Small fabrication shops keep asking us for a proper welding table that they can bolt together themselves. They build gates, frames and brackets, mostly on trestles today, and lose hours squaring things up. They already own 16 mm system clamps, stops and quick bolts, so the table has to take those: holes of 16.0 to 16.2 mm on a 100 mm grid, with bolts sold for either a 10 or a 12 mm thick top. Small brackets need more clamping places than the plain grid gives, the holes must be open underneath, and people want to read a position straight off the table. Leave one spot at the front left for our name.

Frames up to 1.8 x 0.7 m must lie fully on it, and it gets a floor space of 2.2 x 0.9 m. It should carry 700 kg spread over the top, and a 250 N shove at the top mustn't tip it when empty. Empty, it should be flat to 0.5 mm in a metre. It has to line up with benches that stand 820 to 860 mm high, on uneven concrete. Keep the long sides free for feet and a stool. Expect spatter, heat and grinding dust, with the welding current returning through the work surface. Our shelf brackets and hooks hang in 12 mm holes, 50 mm apart, and should fit on the legs.

We'd ship it knocked down on a pallet. Buyers have a hoist and hand tools. Keep the whole table under 185 kg. I expect 300 a year, and it should cost us no more than about 700 euros to make, so think hard before you machine anything big.

**Design reasoning**

## What the brief turns into

- **Size.** A frame of 1.8 x 0.7 m needs a margin for clamps. Twenty by eight squares of 100 give 2000 x 800, inside the floor space.
- **Load.** I rate the top at 800 kg spread, 7850 N, to have a margin over 700 kg. With about 168 kg of table, each foot carries (7850 + 1650) / 4 = 2.4 kN.
- **Shove.** I use 300 N in either direction, at the greatest height.
- **Shipping.** The top must come off its legs. Alone it is 72 mm thick, against 840 mm standing.

## A stiff top inside 185 kg

| Choice | Option | Result |
|---|---|---|
| Top | 10 mm plate on shallow tube rails | 168 kg, **chosen** |
| | 12 mm plate on the same rails | 24 kg more: 192 kg, too heavy |
| | 10 mm plate with 100 mm deep plate sides | sides weigh 5.6 m x 0.1 x 0.01 x 7850 = 44 kg against 19 kg of rails: 193 kg, too heavy |
| Plate to rails | screws only, free to slip | about 30 cm⁴, 10 mm of sag |
| | screws and stitch welds | about 94 cm⁴, 3.2 mm of sag, **chosen** |
| Middle support | rail along the middle | costs 19 crossing holes |
| | rail across the middle | costs 7, **chosen** |
| Bracing | four low rails in a ring | blocks feet at the long sides |
| | H of two end braces and a stretcher | long sides stay open, **chosen** |

The sags treat the top as a beam on supports 1870 mm apart, carrying 3.9 N/mm. The legs hold its ends, so I expect nearer 2 mm, to be tested. With the top's own weight, the rails reach about 115 N/mm² at mid length, a third of the yield of S355.

Fourteen M6 countersunk screws locate the plate and draw the rails to it. Their heads sit 0.3 mm below the surface. Stitches 25 mm long at each 100 mm then carry the shear.

## Flat without milling

Milling 1.6 m² of plate does not suit a 700 euro table. Instead, the plate is clamped face down on a flat bed while it is stitched to the rails, from the middle outward. The stitches lie about 2 mm from the neutral axis of plate and rails, so their shrinkage has little lever to bow the top.

## Holes that stay open below

Each square has a hole in its middle, and a second set sits on the crossings of the grid lines. The seven crossings over the cross rail stay solid, as does the front left one, for the name. That makes 160 + 125 = 285 holes of 16.15 mm.

The side rails are 25 mm wide and stand 25 mm in from the plate's edge to their centres. This leaves 4.4 mm between a rail and the edge of the nearest hole. Engraved grid lines and a rule with a mark every 5 mm give positions. Without numbers the lines would have to be counted, so each has its distance in millimetres beside it, from the left end or the front edge.

## Corners that unbolt and legs that do not splay

Under each corner, a 12 mm mount is welded flush with the rails' outer faces. Four M10 screws, 70 mm apart each way, hold the leg's 8 mm head plate to it. A 20 mm screw passes a 2 mm washer and the head plate, goes 10 mm into the mount and stops 2 mm below the rail.

As the top sags, its ends turn. On free supports the angle would be 0.0054 rad, enough to push the feet out by more than 4 mm at each end. The stretcher ties the two ends together; I estimate a pull of 1.3 kN in it and 320 Nm at a leg's head, both to be tested. The stretcher pulls on the flat walls of the end braces, so these are 2.5 mm thick, where legs and stretcher have 2 mm.

Tube walls of 2 to 3 mm are too thin to tap, so rivet nuts take the screws.

## Sixty millimetres of height

Each foot has an M12 stem in a tapped base plate 10 mm thick. The load presses the plate against the end of the leg, so its weld does not hang in tension. At the lowest setting the stack is 11 foot + 6 jam nut + 10 base plate + 703 leg + 8 head plate + 12 mount + 50 rail + 10 top = 810 mm. At 870 mm the stem still fills the thread, with 24 mm standing above it.

Unscrewed 34 mm further, a foot would leave its leg and drop a loaded corner. A 4 mm spring pin across each stem therefore meets the base plate at 870 mm. It goes in at mid height, through a 6 mm hole in the leg.

## Pieces and how they are made

At 300 a year, stamping or casting tools would not pay. Everything made here is stock tube or laser-cut plate.

| Piece | Material | Process | What it asks of the shape |
|---|---|---|---|
| Top plate | S355, oiled | laser engraved and cut, screw seats drilled | laser holes wider than the plate is thick |
| Long, end and cross rails, 50 x 25 x 3 | S355, oiled | sawn, drilled, welded | mitred corners; vents for trapped air |
| Corner mounts | S355, oiled | laser, drilled, tapped | one diameter of thread |
| Legs, 50 x 50 x 2 | S355, powder coated | sawn, drilled through both walls | 12 mm holes at an even pitch; two 11 mm holes for rivet nuts; a 6 mm hole to reach the stop pin |
| End braces, 50 x 50 x 2.5; stretcher, 50 x 50 x 2 | S355, powder coated | sawn; braces drilled | square cuts |
| Head, base and end plates | S355, powder coated | laser; base plates tapped after welding | land for the weld bead |

The top is oiled, because paint would burn and block the return current.

**Bought:** feet with an M12 x 100 stem, drilled across for the stop pin, and a rubber-covered pad, rated at 10 kN; stop pins, jam nuts, screws, washers and rivet nuts; two painted steel signs with their rivets.

## Order of assembly

1. Weld the rails into a frame and add the corner mounts.
2. Spot the screw seats through the plate, drill them and set the rivet nuts.
3. Screw the plate on, clamp it face down, stitch it, check it and oil it.
4. Weld legs, end braces and stretcher with their plates, tap the base plates and coat everything. Then set the rivet nuts, rivet on the signs, fit the feet and drive in their stop pins.
5. The buyer bolts the end braces to the stretcher, then the legs to the braces.
6. The top, about 145 kg, is lowered by hoist and bolted on. Level the table and tighten the jam nuts.

## Check against the brief

| Target | Verdict |
|---|---|
| 16 mm tooling, 100 mm grid | Met for the grid and for the bolts sold for 10 mm tops. Hole size not shown yet: 16.15 mm leaves the laser 0.05 mm to the limit of 16.2 mm, so trial cuts must be gauged before release, and the drawn size lowered if they run over |
| More clamping places | Met: 285 against 160, but none over the cross rail |
| Open underneath | Met for 278 of the 285 holes; the other seven are listed below |
| Readable positions, spot for the name | Met: each grid line has its distance engraved beside it, and the front left crossing is solid |
| Work 1.8 x 0.7 m, floor 2.2 x 0.9 m | Met: 2.0 x 0.8 m |
| 700 kg spread | To be tested: the rails hold 800 kg by calculation, but the loads on corners and joints are estimates |
| 250 N shove | Met: 300 N x 870 mm = 261 Nm, against 1650 N x 335 mm = 553 Nm |
| Flat to 0.5 mm in a metre | To be tested |
| 820 to 860 mm high | Met: 810 to 870 mm, so 10 mm is left at each end for the floor |
| Long sides free | Met: 1820 mm between the legs, and the stretcher lies 375 mm in from the top's edge |
| Spatter, heat, return current | Bare steel carries the current; spatter can be scraped off the oiled face, and dust swept through the open holes; distortion from heat is to be tested |
| 12 mm holes at 50 mm | Met: 12 in a row on three faces of each leg; the braced face has a gap, and a low setting limits the pin length in the lowest holes, as listed below |
| Knocked down | Met: 28 socket screws part it, and the largest piece is the top, 2000 x 800 x 72 mm |
| Under 185 kg | Met: 161 kg is the nominal figure, and the sizes add up to 168 kg |
| 700 euros | Not costed; the unmilled face, stock tube and absence of special tools serve it |

Trade-offs I accept, save where a question is named:

- The top sags by 2 to 3 mm under full load, and more if the load stands on a small area.
- An M16 nut cannot turn under the outer rows, where the rail is 12.5 mm from the hole's centre.
- Seven holes have a corner mount 50 mm below the plate. Question to the client: may they stay, or shall I leave them out and keep 278?
- Below about 832 mm, the foot's stem blocks a pin that reaches more than 19 mm into the lowest leg hole. Question to the client: how long are the pins of your hooks and brackets?
- At full height one stem starts to yield at about 850 N sideways (640 N/mm² x 94 mm³ / 71 mm), and a little sooner under load, so a loaded table must not be dragged. The 300 N shove stays well below that, and a sign on each end brace says to unload the table and lift it when it has to move. A sign can be ignored, so this stays open. Question to the client: shall I change to M16 stems?
- A worn top is replaced together with its frame.

design.py (build123d, millimetres) builds the pieces and their assembly, and ends with product, the parts list, where each made piece names the folder of its shop programs. Its other words: bodies: what moves as one, the first standing still; joins: how the copies of a body hold; joints: a tree, each at 0 in the pose drawn; after: joints that move first; holds_by: the pair that keeps a setting, or hand, or load; stops: copies that meet at the end of a range; order: each copy with the way it comes from, and how far; show: about six seconds of the product at work; set: formed after fitting; carries: the load of its use; yearly: how many are made in a year; spec: the ratings, loads, sizes and flows of such a product.

FILE: design.py
"""Bolt-together welding table, 2000 x 800, for system 16 clamps."""
from build123d import *


# Top plate
LENGTH, WIDTH, TOP_T, TOP_R, TOP_CHAMFER = 2000, 800, 10, 3, 1
HEIGHT, TRAVEL = 840, 30  # the feet give 810 to 870
GRID = 100
TOOL_HOLE = 16.15  # weld table system 16: 16 +0.2, laser cut; it takes the bolts sold for 10 mm tops
MARK_W, MARK_DEPTH = 0.3, 0.3
RULE_Y, TICK_PITCH, TICK_L, HALF_TICK_L = -326, 10, 8, 4
NUMBER_SIZE, NUMBER_GAP, NUMBER_X = 10, 2, -962  # clear of the holes and screw seats
SCREW_INSET, SCREW_PITCH, SIDE_SCREWS, END_SCREWS = 25, 400, 5, 2
M6_CLEAR, M6_HEAD, HEAD_SUNK = 6.6, 13.44, 0.3  # seat for ISO 10642 M6
M6_SINK = M6_HEAD + 2 * HEAD_SUNK

# Frame of EN 10219 tube
RAIL_W, RAIL_H = 25, 50
RAIL_WALL, RAIL_R = 3, 5
VENT = 6  # lets the air out of a tube as it is welded shut
MOUNT, MOUNT_T, MOUNT_PITCH = 105, 12, 70  # flush with the rails' outer faces
MOUNT_THREAD, M10_CLEAR = 10, 11  # ISO metric M10

# Legs and braces of EN 10219 tube
TUBE, TUBE_R = 50, 4
TUBE_WALL, BRACE_WALL = 2, 2.5  # under load the stretcher pulls on the end braces' walls
LEG_X, LEG_Y = 935, 335
LEG_HOLE, LEG_HOLES, LEG_PITCH, FIRST_HOLE = 12, 12, 50, 68
BRACE_UP = 193  # from the leg's lower end to the brace's middle
PLATE_T, BASE_T, PLATE_R = 6, 10, 5
HEAD_T = 8  # a leg screw goes 10 into its mount and ends 2 under the rail
HEAD_PLATE, BASE_PLATE, END_PLATE, END_PITCH = 94, 60, 100, 75
M8_CLEAR = 9

# Feet
PAD_D, PAD_RIM, PAD_TOP, PAD_H = 48, 4, 38, 6
DISC_D, DISC_T, SOLE_T = 38, 3, 2  # the steel disc in the pad and the rubber under it
STEM_D, STEM_PITCH, STEM_L, STEM_AF, FOOT_H = 12, 1.75, 100, 17, 11  # ISO metric M12
JAM_AF, JAM_H = 18, 6  # ISO 4035 M12
STOP_D, STOP_L, STOP_WALL, STOP_ACCESS = 4, 20, 0.8, 6  # spring pin across the stem, and the hole in the leg for it

# Signs on the end braces
SIGN_TEXT, SIGN_TEXT_SIZE = "UNLOAD AND LIFT TO MOVE", 12
SIGN_L, SIGN_W, SIGN_T, SIGN_PITCH = 240, 36, 1.5, 220
SIGN_RIVET, SIGN_RIVET_HEAD = 3.3, 6.5  # a 3.2 blind rivet fills its hole

# Fasteners by thread size
THREAD_PITCH = {6: 1, 8: 1.25, 10: 1.5}
SCREW_L = {6: 25, 8: 25, 10: 20}
CAP_HEAD = {8: (13, 6), 10: (16, 8)}  # head, key
WASHER = {8: (8.4, 16, 1.6), 10: (10.5, 20, 2)}  # bore, outside, thickness
RIVET_NUT = {6: (9, 10, 13), 8: (11, 12, 14)}  # hole, flush head, length as set
BULGE_W, BULGE_H = 1.5, 1.5  # the fold of a set rivet nut

# Sizes that follow
RAIL_X, RAIL_Y = LENGTH / 2 - SCREW_INSET, WIDTH / 2 - SCREW_INSET
CROSS_L = 2 * RAIL_Y - RAIL_W
BRACE_L = 2 * LEG_Y - TUBE - 2 * PLATE_T
STRETCHER_L = 2 * LEG_X - TUBE - 2 * PLATE_T
TOP_Z = HEIGHT - TOP_T
MOUNT_Z = TOP_Z - RAIL_H - MOUNT_T
HEAD_Z = MOUNT_Z - HEAD_T
BASE_Z = FOOT_H + JAM_H + TRAVEL
LEG_Z = BASE_Z + BASE_T
LEG_L = HEAD_Z - LEG_Z
BRACE_Z = LEG_Z + BRACE_UP
STOP_UP = TRAVEL + STOP_D / 2  # from the leg's lower end to the stop pin at mid height
UP, DOWN = (Align.CENTER, Align.CENTER, Align.MIN), (Align.CENTER, Align.CENTER, Align.MAX)


def row(count, pitch):
    """Evenly spaced places about zero."""
    return [(k - (count - 1) / 2) * pitch for k in range(count)]


LINES_X, LINES_Y = row(LENGTH // GRID - 1, GRID), row(WIDTH // GRID - 1, GRID)
TICKS, HALF_TICKS = row(LENGTH // TICK_PITCH - 1, TICK_PITCH), row(LENGTH // TICK_PITCH, TICK_PITCH)
# A hole in each square and on each crossing, except over the cross rail and at the front left crossing
TOOL_HOLES = [(x, y) for y in row(WIDTH // GRID, GRID) for x in row(LENGTH // GRID, GRID)]
TOOL_HOLES += [(x, y) for y in LINES_Y for x in LINES_X if x != 0][1:]
TOP_SCREWS = [(x, y) for y in (-RAIL_Y, RAIL_Y) for x in row(SIDE_SCREWS, SCREW_PITCH)]
TOP_SCREWS += [(x, y) for x in (-RAIL_X, RAIL_X) for y in row(END_SCREWS, SCREW_PITCH)]
MOUNT_HOLES = [(x, y) for x in row(2, MOUNT_PITCH) for y in row(2, MOUNT_PITCH)]
END_HOLES = row(2, END_PITCH)
SIGN_HOLES = row(2, SIGN_PITCH)
LEG_ROW = [FIRST_HOLE + k * LEG_PITCH for k in range(LEG_HOLES)]
BRACE_SIDE_ROW = [z for z in LEG_ROW if abs(z - BRACE_UP) > END_PLATE / 2]


def make_top_plate():
    with BuildPart() as top:
        with BuildSketch():
            RectangleRounded(LENGTH, WIDTH, TOP_R)
        extrude(amount=TOP_T)
        chamfer(top.edges().group_by(Axis.Z)[-1], TOP_CHAMFER)
        with Locations(TOOL_HOLES):
            Hole(TOOL_HOLE / 2)
        face = Plane.XY.offset(TOP_T)
        with BuildSketch(face):  # grid lines and the rule's ticks
            with Locations([(x, 0) for x in LINES_X]):
                Rectangle(MARK_W, WIDTH)
            with Locations([(0, y) for y in LINES_Y]):
                Rectangle(LENGTH, MARK_W)
            for places, tick in ((TICKS, TICK_L), (HALF_TICKS, HALF_TICK_L)):
                with Locations([(x, RULE_Y + tick / 2) for x in places if x not in LINES_X]):
                    Rectangle(MARK_W, tick)
        with BuildSketch(face):  # each line's distance from the left end or the front edge
            for x in LINES_X:
                with Locations((x + NUMBER_GAP, RULE_Y - NUMBER_GAP)):
                    Text(f"{x + LENGTH / 2:.0f}", NUMBER_SIZE, align=(Align.MIN, Align.MAX))
            for y in LINES_Y:
                with Locations((NUMBER_X, y + NUMBER_GAP)):
                    Text(f"{y + WIDTH / 2:.0f}", NUMBER_SIZE, align=(Align.MIN, Align.MIN))
        extrude(amount=-MARK_DEPTH, mode=Mode.SUBTRACT)
        with Locations(face), Locations(TOP_SCREWS):
            CounterSinkHole(M6_CLEAR / 2, M6_SINK / 2, TOP_T, 90)
    return top.part


def tube(length, width, height, wall, radius):
    """Hollow section along X, about its middle."""
    with BuildPart() as bar:
        with BuildSketch(Plane.YZ):
            RectangleRounded(width, height, radius)
            RectangleRounded(width - 2 * wall, height - 2 * wall, radius - wall, mode=Mode.SUBTRACT)
        extrude(amount=length / 2, both=True)
    return bar.part


def mitred_rail(half, screws):
    """A side of the frame, its outer face toward -Y, with seats for M6 rivet nuts on top."""
    hole, head, _ = RIVET_NUT[6]
    outside = 2 * half + RAIL_W
    with BuildPart() as rail:
        add(tube(outside, RAIL_W, RAIL_H, RAIL_WALL, RAIL_R))
        with BuildSketch():
            Trapezoid(outside, RAIL_W, 45)
        extrude(amount=RAIL_H, both=True, mode=Mode.INTERSECT)
        with Locations([(x, 0, RAIL_H / 2) for x in row(screws, SCREW_PITCH)]):
            CounterSinkHole(hole / 2, head / 2, RAIL_H / 2, 90)
    return rail.part


def make_long_rail():
    with BuildPart() as rail:
        add(mitred_rail(RAIL_X, SIDE_SCREWS))
        with Locations(Plane.XZ.offset(-RAIL_W / 2)):  # the frame vents through the cross rail
            Hole(VENT / 2, RAIL_W / 2)
    return rail.part


def make_end_rail():
    return mitred_rail(RAIL_Y, END_SCREWS)


def make_cross_rail():
    with BuildPart() as rail:
        add(tube(CROSS_L, RAIL_W, RAIL_H, RAIL_WALL, RAIL_R))
        with Locations((0, 0, -RAIL_H / 2)):
            Hole(VENT / 2, RAIL_H / 2)
    return rail.part


def make_leg():
    """Lies along X from its lower end; the brace bolts to the face toward +Y."""
    hole, head, _ = RIVET_NUT[8]
    with BuildPart() as leg:
        with Locations((LEG_L / 2, 0, 0)):
            add(tube(LEG_L, TUBE, TUBE, TUBE_WALL, TUBE_R))
        with Locations((STOP_UP, 0, 0)):  # through both walls, to drive in the stop pin
            Hole(STOP_ACCESS / 2)
        with Locations([Rot(X=a) for a in (0, 90, 180)]), Locations([(x, 0, TUBE / 2) for x in LEG_ROW]):
            Hole(LEG_HOLE / 2, TUBE / 4)
        with Locations(Rot(X=-90) * Pos(Z=TUBE / 2)):
            with Locations([(x, 0) for x in BRACE_SIDE_ROW]):
                Hole(LEG_HOLE / 2, TUBE / 4)
            with Locations([(BRACE_UP + x, 0) for x in END_HOLES]):
                CounterSinkHole(hole / 2, head / 2, TUBE / 4, 90)
    return leg.part


def make_end_brace():
    """The stretcher bolts to the face toward +Z; a sign is riveted to the opposite one."""
    hole, head, _ = RIVET_NUT[8]
    with BuildPart() as brace:
        add(tube(BRACE_L, TUBE, TUBE, BRACE_WALL, TUBE_R))
        with Locations([(x, 0, -TUBE / 2) for x in SIGN_HOLES]):
            Hole(SIGN_RIVET / 2, TUBE / 4)
        with Locations([(x, 0, TUBE / 2) for x in END_HOLES]):
            CounterSinkHole(hole / 2, head / 2, TUBE / 4, 90)
    return brace.part


def make_stretcher():
    return tube(STRETCHER_L, TUBE, TUBE, TUBE_WALL, TUBE_R)


def plate(length, width, thickness, holes):
    """Flat plate with round corners; holes maps a diameter to its places."""
    with BuildPart() as flat:
        with BuildSketch():
            RectangleRounded(length, width, PLATE_R)
            for d, places in holes.items():
                with Locations(places):
                    Circle(d / 2, mode=Mode.SUBTRACT)
        extrude(amount=thickness)
    return flat.part


def make_corner_mount():
    return plate(MOUNT, MOUNT, MOUNT_T, {MOUNT_THREAD: MOUNT_HOLES})


def make_head_plate():
    return plate(HEAD_PLATE, HEAD_PLATE, HEAD_T, {M10_CLEAR: MOUNT_HOLES})


def make_base_plate():
    """Tapped for the foot, which presses it against the end of the leg."""
    return plate(BASE_PLATE, BASE_PLATE, BASE_T, {STEM_D: [(0, 0)]})


def make_end_plate():
    return plate(END_PLATE, TUBE, PLATE_T, {M8_CLEAR: [(x, 0) for x in END_HOLES], VENT: [(0, 0)]})


def make_sign():
    with BuildPart() as sign:
        add(plate(SIGN_L, SIGN_W, SIGN_T, {SIGN_RIVET: [(x, 0) for x in SIGN_HOLES]}))
        with BuildSketch(Plane.XY.offset(SIGN_T)):
            Text(SIGN_TEXT, SIGN_TEXT_SIZE)
        extrude(amount=-MARK_DEPTH, mode=Mode.SUBTRACT)
    return sign.part


def make_sign_rivet():
    """As set: the head lies on the sign, and the tail has bulged behind the brace's wall."""
    with BuildPart() as rivet:
        Cylinder(SIGN_RIVET_HEAD / 2, 1, align=UP)
        Cylinder(SIGN_RIVET / 2, SIGN_T + BRACE_WALL, align=DOWN)
        with Locations((0, 0, -SIGN_T - BRACE_WALL)):
            Cylinder(SIGN_RIVET / 2 + 1, BULGE_H, align=DOWN)
    return rivet.part


def make_levelling_foot():
    with BuildPart() as foot:
        with BuildSketch(Plane.XY.offset(SOLE_T)):
            Circle(DISC_D / 2)
        extrude(amount=DISC_T)
        with BuildSketch(Plane.XY.offset(SOLE_T)):
            RegularPolygon(STEM_AF / 2, 6, major_radius=False)
        extrude(amount=FOOT_H - SOLE_T)
        with Locations((0, 0, FOOT_H)):
            Cylinder(STEM_D / 2, STEM_L, align=UP)
        with Locations(Pos(Z=LEG_Z + STOP_UP) * Rot(Y=90)):
            Hole(STOP_D / 2)
    return foot.part


def make_foot_pad():
    """The rubber that is moulded round the foot's disc."""
    foot = make_levelling_foot()
    with BuildPart() as pad:
        with BuildSketch(Plane.XZ):
            Polygon((0, 0), (PAD_D / 2, 0), (PAD_D / 2, PAD_RIM), (PAD_TOP / 2, PAD_H), (0, PAD_H), align=None)
        revolve(axis=Axis.Z)
        add(foot, mode=Mode.SUBTRACT)
    return pad.part


def make_stop_pin():
    """As set across the stem; it meets the base plate at full height."""
    with BuildPart() as pin:
        Cylinder(STOP_D / 2, STOP_L)
        Hole(STOP_D / 2 - STOP_WALL)
    return pin.part


def make_jam_nut():
    with BuildPart() as nut:
        with BuildSketch():
            RegularPolygon(JAM_AF / 2, 6, major_radius=False)
            Circle(STEM_D / 2, mode=Mode.SUBTRACT)
        extrude(amount=JAM_H)
    return nut.part


def make_rivet_nut(d, wall):
    """As set: the head is flush with z = 0, and the sleeve has bulged behind the wall."""
    hole, head, length = RIVET_NUT[d]
    with BuildPart() as nut:
        Cylinder(hole / 2, length, align=DOWN)
        Cone(hole / 2, head / 2, (head - hole) / 2, align=DOWN)
        with Locations((0, 0, -wall)):
            Cylinder(hole / 2 + BULGE_W, BULGE_H, align=DOWN)
        Hole(d / 2)
    return nut.part


def make_washer(d):
    bore, outside, thickness = WASHER[d]
    with BuildPart() as washer:
        Cylinder(outside / 2, thickness, align=UP)
        Hole(bore / 2)
    return washer.part


def make_cap_screw(d):
    head, key = CAP_HEAD[d]
    with BuildPart() as screw:
        Cylinder(head / 2, d, align=UP)
        chamfer(screw.edges().sort_by(Axis.Z)[-1], d / 10)
        Cylinder(d / 2, SCREW_L[d], align=DOWN)
        with BuildSketch(Plane.XY.offset(d)):
            RegularPolygon(key / 2, 6, major_radius=False)
        extrude(amount=-d / 2, mode=Mode.SUBTRACT)
    return screw.part


def make_top_screw(d=6, key=4):
    with BuildPart() as screw:
        Cone(d / 2, M6_HEAD / 2, (M6_HEAD - d) / 2, align=DOWN)
        Cylinder(d / 2, SCREW_L[d], align=DOWN)
        with BuildSketch():
            RegularPolygon(key / 2, 6, major_radius=False)
        extrude(amount=-0.4 * d, mode=Mode.SUBTRACT)
    return screw.part


if __name__ == "__main__":
    long_rail, end_rail, mount = make_long_rail(), make_end_rail(), make_corner_mount()
    leg, head_plate, base_plate = make_leg(), make_head_plate(), make_base_plate()
    brace, end_plate = make_end_brace(), make_end_plate()
    foot, pad, jam_nut = make_levelling_foot(), make_foot_pad(), make_jam_nut()
    stop_pin, sign, sign_rivet = make_stop_pin(), make_sign(), make_sign_rivet()
    top_screw, rail_nut = make_top_screw(), make_rivet_nut(6, RAIL_WALL)
    leg_screw, leg_washer = make_cap_screw(10), make_washer(10)
    brace_screw, brace_washer = make_cap_screw(8), make_washer(8)
    leg_nut, brace_nut = make_rivet_nut(8, TUBE_WALL), make_rivet_nut(8, BRACE_WALL)

    rails = Pos(Z=TOP_Z - RAIL_H / 2)
    # Corners: front left, back left, front right, back right, each with +Y toward its brace
    corners = [Pos(x, y) * Rot(Z=a) for x in (-LEG_X, LEG_X) for y, a in ((-LEG_Y, 0), (LEG_Y, 180))]
    braces = [Rot(Z=a) * Plane.YZ.offset(-LEG_X).location * Pos(Y=BRACE_Z) for a in (0, 180)]
    # Seats of the end plates: one on each leg, then one on each brace
    seats = [c * Plane((0, TUBE / 2, BRACE_Z), x_dir=(0, 0, 1), z_dir=(0, 1, 0)).location for c in corners]
    seats += [b * Pos(Z=TUBE / 2) for b in braces]
    brace_bolts = [s * Pos(x, 0) for s in seats for x in END_HOLES]
    leg_bolts = [c * Pos(x, y, HEAD_Z) * Rot(X=180) for c in corners for x, y in MOUNT_HOLES]
    sign_seats = [b * Rot(Y=180) * Pos(Z=TUBE / 2) for b in braces]

    assembly = Compound(children=[
        Pos(Z=TOP_Z) * make_top_plate(),  # Top plate-1
        *[rails * Rot(Z=a) * Pos(Y=-RAIL_Y) * long_rail for a in (0, 180)],  # Long rail
        *[rails * Rot(Z=a) * Pos(Y=-RAIL_X) * end_rail for a in (-90, 90)],  # End rail
        rails * Rot(Z=90) * make_cross_rail(),  # Cross rail-1
        *[c * Pos(Z=MOUNT_Z) * mount for c in corners],  # Corner mount
        *[c * Pos(Z=HEAD_Z) * head_plate for c in corners],  # Head plate
        *[c * Pos(Z=LEG_Z) * Rot(Y=-90) * leg for c in corners],  # Leg
        *[c * Pos(Z=BASE_Z) * base_plate for c in corners],  # Base plate
        *[c * Pos(Z=BASE_Z - JAM_H) * jam_nut for c in corners],  # Jam nut
        *[c * foot for c in corners],  # Levelling foot
        *[c * pad for c in corners],  # Foot pad
        *[c * Pos(Z=LEG_Z + STOP_UP) * Rot(Y=90) * stop_pin for c in corners],  # Stop pin
        *[b * brace for b in braces],  # End brace
        *[s * sign for s in sign_seats],  # Sign
        *[s * Pos(x, 0, SIGN_T) * sign_rivet for s in sign_seats for x in SIGN_HOLES],  # Sign rivet
        Pos(Z=BRACE_Z) * make_stretcher(),  # Stretcher-1
        *[s * end_plate for s in seats],  # End plate
        *[b * leg_nut for b in brace_bolts[:8]],  # Leg rivet nut
        *[b * brace_nut for b in brace_bolts[8:]],  # Brace rivet nut
        *[b * Pos(Z=PLATE_T) * brace_washer for b in brace_bolts],  # Brace washer
        *[b * Pos(Z=PLATE_T + WASHER[8][2]) * brace_screw for b in brace_bolts],  # Brace screw
        *[b * leg_washer for b in leg_bolts],  # Leg washer
        *[b * Pos(Z=WASHER[10][2]) * leg_screw for b in leg_bolts],  # Leg screw
        *[Pos(x, y, TOP_Z) * rail_nut for x, y in TOP_SCREWS],  # Rail rivet nut
        *[Pos(x, y, HEIGHT - HEAD_SUNK) * top_screw for x, y in TOP_SCREWS],  # Top screw
    ])

S355 = "structural steel S355"
DARK, BLUE = "#5a5957 steel", "#1768c8 paint"
FOOT = "levelling foot M12x100, black class 8.8 stem cross-drilled 4, NBR-covered pad 48, 10 kN"
RATED = 7850  # N, 800 kg
CORNERS = (1, 2, 3, 4)
TURN = TRAVEL / STEM_PITCH * 360  # degrees from mid height to the lowest or highest setting
FEET = dict(zip(CORNERS, [[x, y, 0] for x in (-LEG_X, LEG_X) for y in (-LEG_Y, LEG_Y)]))
CORNER_RAILS = dict(zip(CORNERS, [(f"Long rail-{i}", f"End rail-{j}") for j in (1, 2) for i in (1, 2)]))
NUT_RAILS = [f"{name}-{k}" for name, n in (("Long rail", SIDE_SCREWS), ("End rail", END_SCREWS))
             for k in (1, 2) for _ in range(n)]
# For each end plate: the tube it is welded to, the tube it bolts to, and the side its screws come from
SEATS = {1: ("End brace-1", "Leg-1", [0, 1, 0]), 2: ("End brace-1", "Leg-2", [0, -1, 0]),
         3: ("End brace-2", "Leg-3", [0, 1, 0]), 4: ("End brace-2", "Leg-4", [0, -1, 0]),
         5: ("Stretcher-1", "End brace-1", [1, 0, 0]), 6: ("Stretcher-1", "End brace-2", [-1, 0, 0])}
ABOVE, BELOW = [0, 0, 1], [0, 0, -1]


def batch(name, count, k=1):
    """The k-th lot of so many copies."""
    return [f"{name}-{(k - 1) * count + i + 1}" for i in range(count)]


def put(copies, way, travel=40):
    return {"put": copies, "from": way, "travel": travel}


def thread(male, d, pitch, start, end, x=0, y=0):
    return {"male": male, "d": d, "pitch": pitch, "from": [x, y, start], "to": [x, y, end]}


def rivet_nut(d, wall, grams):
    return {"bought": f"blind rivet nut M{d}, knurled, small countersunk head", "material": "steel",
            "finish": "zinc steel", "grams": grams, "set": True,
            "threads": [thread(False, d, THREAD_PITCH[d], -wall - BULGE_H, -RIVET_NUT[d][2])]}


def plated_tube_steps(name):
    return [{"put": [name]}] + [put([f"End plate-{k}"], [-v for v in way])
                                for k, (welded, _, way) in SEATS.items() if welded == name]


def leg_steps(k):
    return [{"put": [f"Base plate-{k}"]}, put([f"Leg-{k}"], ABOVE),
            put([f"Head plate-{k}"], ABOVE), put(batch("Leg rivet nut", 2, k), SEATS[k][2]),
            {"group": f"foot {k}", "steps": [{"put": [f"Levelling foot-{k}", f"Foot pad-{k}"]},
                                             put([f"Jam nut-{k}"], ABOVE, STEM_L)]},
            put([f"@foot {k}"], BELOW, STEM_L), put([f"Stop pin-{k}"], [1, 0, 0])]


def bolting_steps(k):
    return [put(batch(name, 2, k), SEATS[k][2]) for name in ("Brace washer", "Brace screw")]


product = {
    "name": "Modular welding table 2000 x 800",
    "yearly": 300,
    "pieces": {
        "Top plate": {"folder": "top_plate", "material": S355, "finish": DARK},
        "Long rail": {"folder": "long_rail", "material": S355, "finish": DARK},
        "End rail": {"folder": "end_rail", "material": S355, "finish": DARK},
        "Cross rail": {"folder": "cross_rail", "material": S355, "finish": DARK},
        "Corner mount": {"folder": "corner_mount", "material": S355, "finish": DARK,
                         "threads": [thread(False, MOUNT_THREAD, THREAD_PITCH[MOUNT_THREAD], 0, MOUNT_T, x, y)
                                     for x, y in MOUNT_HOLES]},
        "Leg": {"folder": "leg", "material": S355, "finish": BLUE},
        "Head plate": {"folder": "head_plate", "material": S355, "finish": BLUE},
        "Base plate": {"folder": "base_plate", "material": S355, "finish": BLUE,
                       "threads": [thread(False, STEM_D, STEM_PITCH, 0, BASE_T)]},
        "End brace": {"folder": "end_brace", "material": S355, "finish": BLUE},
        "Stretcher": {"folder": "stretcher", "material": S355, "finish": BLUE},
        "End plate": {"folder": "end_plate", "material": S355, "finish": BLUE},
        "Levelling foot": {"bought": FOOT, "material": "steel", "finish": "blackened steel", "grams": 115,
                           "threads": [thread(True, STEM_D, STEM_PITCH, FOOT_H, FOOT_H + STEM_L)]},
        "Foot pad": {"bought": FOOT, "material": "rubber NBR", "finish": "black rubber", "grams": 8},
        "Jam nut": {"bought": "ISO4035 M12"},
        "Stop pin": {"bought": f"slotted spring pin ISO 8752, {STOP_D}x{STOP_L}", "material": "steel",
                     "finish": "blackened steel", "grams": 1.3, "set": True},
        "Sign": {"bought": f"painted steel sign, engraved: {SIGN_TEXT}", "material": "steel",
                 "finish": "#f0b400 paint", "grams": 100},
        "Sign rivet": {"bought": "blind rivet 3.2x8, steel, dome head", "material": "steel",
                       "finish": "zinc steel", "grams": 0.8, "set": True},
        "Rail rivet nut": rivet_nut(6, RAIL_WALL, grams=4),
        "Leg rivet nut": rivet_nut(8, TUBE_WALL, grams=6),
        "Brace rivet nut": rivet_nut(8, BRACE_WALL, grams=6),
        "Top screw": {"bought": f"ISO10642 M6x{SCREW_L[6]}", "finish": "zinc steel"},
        "Brace screw": {"bought": f"ISO4762 M8x{SCREW_L[8]}", "finish": "zinc steel"},
        "Leg screw": {"bought": f"ISO4762 M10x{SCREW_L[10]}", "finish": "zinc steel"},
        "Brace washer": {"bought": "ISO7089 M8"},
        "Leg washer": {"bought": "ISO7089 M10"},
    },
    "bodies": {"table": ["Top plate-1"],
               **{f"foot {k}": [f"Levelling foot-{k}", f"Foot pad-{k}", f"Stop pin-{k}"] for k in CORNERS},
               **{f"nut {k}": [f"Jam nut-{k}"] for k in CORNERS}},
    "joins": [  # MAG welds; the beads are not drawn
        # The plate is clamped face down on a flat bed and stitched to the rails, 25 long at each 100, from the middle
        # outward. The stitches lie in the grooves of the tubes' corners; they make the top one flat beam
        *[["Top plate-1", rail, "weld"] for rail in (*batch("Long rail", 2), *batch("End rail", 2), "Cross rail-1")],
        # Rails are welded on their upright seams, so that no bead lies under the plate or a mount
        *[[*pair, "weld"] for pair in CORNER_RAILS.values()],
        *[["Cross rail-1", rail, "weld"] for rail in batch("Long rail", 2)],
        # A mount is screwed to the jig, which plugs its threads, and welded with a throat of 3 along both outer
        # grooves and across each rail; the inner grooves, which the threads touch, stay unwelded
        *[[f"Corner mount-{k}", rail, "weld"] for k in CORNERS for rail in CORNER_RAILS[k]],
        *[[f"{name}-{k}", f"Leg-{k}", "weld"] for k in CORNERS for name in ("Head plate", "Base plate")],
        *[[f"End plate-{k}", SEATS[k][0], "weld"] for k in SEATS],
        *[[nut, f"Leg-{k}", "crimp"] for k in CORNERS for nut in batch("Leg rivet nut", 2, k)],
        *[[nut, f"End brace-{k}", "crimp"] for k in (1, 2) for nut in batch("Brace rivet nut", 2, k)],
        *[[f"Rail rivet nut-{k}", rail, "crimp"] for k, rail in enumerate(NUT_RAILS, 1)],
        *[[rivet, f"{held}-{k}", "crimp"] for k in (1, 2) for rivet in batch("Sign rivet", 2, k)
          for held in ("Sign", "End brace")],
        *[[f"Stop pin-{k}", f"Levelling foot-{k}", "crimp"] for k in CORNERS],  # the pin springs open in its hole
    ],
    "joints": [  # a foot runs from its jam nut's stop at 810 to its stop pin's at 870
        *[{"name": f"level {k}", "type": "screw", "on": "table", "moves": f"foot {k}", "at": at, "axis": ABOVE,
           "pitch": STEM_PITCH, "range": [-TURN, TURN], "after": {f"lock {k}": -TURN},
           "holds_by": [f"Jam nut-{k}", f"Base plate-{k}"]} for k, at in FEET.items()],
        # A jam nut runs between its foot and the base plate at any height; the range is that at 870
        *[{"name": f"lock {k}", "type": "screw", "on": f"foot {k}", "moves": f"nut {k}", "at": at, "axis": ABOVE,
           "pitch": STEM_PITCH, "range": [-TURN, TURN], "after": {f"level {k}": -TURN}} for k, at in FEET.items()],
    ],
    "stops": [{"joint": f"{joint} {k}", "at": at, "between": [f"{one}-{k}", f"{other}-{k}"]} for k in CORNERS
              for joint, at, one, other in (("lock", TURN, "Jam nut", "Base plate"),
                                            ("lock", -TURN, "Jam nut", "Levelling foot"),
                                            ("level", TURN, "Jam nut", "Base plate"),
                                            ("level", -TURN, "Stop pin", "Base plate"))],
    "order": [  # legs and braces are coated before their rivet nuts are set and the feet go in
        {"group": "top", "steps": [  # the screws locate the plate and draw the rails to it before it is stitched
            {"put": ["Long rail-1"]}, put(["End rail-1", "Cross rail-1", "End rail-2"], [0, 1, 0]),
            put(["Long rail-2"], [0, 1, 0]), put(batch("Corner mount", 4), BELOW),
            put(batch("Rail rivet nut", len(TOP_SCREWS)), ABOVE),
            put(["Top plate-1"], ABOVE), put(batch("Top screw", len(TOP_SCREWS)), ABOVE)]},
        *[{"group": f"leg {k}", "steps": leg_steps(k)} for k in CORNERS],
        *[{"group": f"brace {k}", "steps": plated_tube_steps(f"End brace-{k}")
           + [put(batch("Brace rivet nut", 2, k), SEATS[k + 4][2])]
           + [put(names, [-v for v in SEATS[k + 4][2]]) for names in ([f"Sign-{k}"], batch("Sign rivet", 2, k))]}
          for k in (1, 2)],
        *plated_tube_steps("Stretcher-1"),
        put(["@brace 1"], [-1, 0, 0]), *bolting_steps(5),
        put(["@brace 2"], [1, 0, 0]), *bolting_steps(6),
        *[step for k in CORNERS for step in (put([f"@leg {k}"], [-v for v in SEATS[k][2]]), *bolting_steps(k))],
        put(["@top"], ABOVE), put(batch("Leg washer", 16), BELOW), put(batch("Leg screw", 16), BELOW),
    ],
    "show": [{"move": {f"{joint} {k}": angle}, "seconds": 0.8} for k in (3, 1)
             for joint, angle in (("lock", -TURN), ("level", TURN), ("level", 0), ("lock", 0))],
    "carries": [{"on": ["Top plate-1"], "newtons": RATED}],
    "spec": {"size": [LENGTH, WIDTH, HEIGHT], "grams": 161010,
             "mates": [["Top plate-1", "weld table 16"]],
             "loads": [{"on": "Top plate-1", "newtons": RATED, "way": BELOW},
                       {"on": "Top plate-1", "newtons": 300, "way": [1, 0, 0]},
                       {"on": "Top plate-1", "newtons": 300, "way": [0, 1, 0]}]},
}
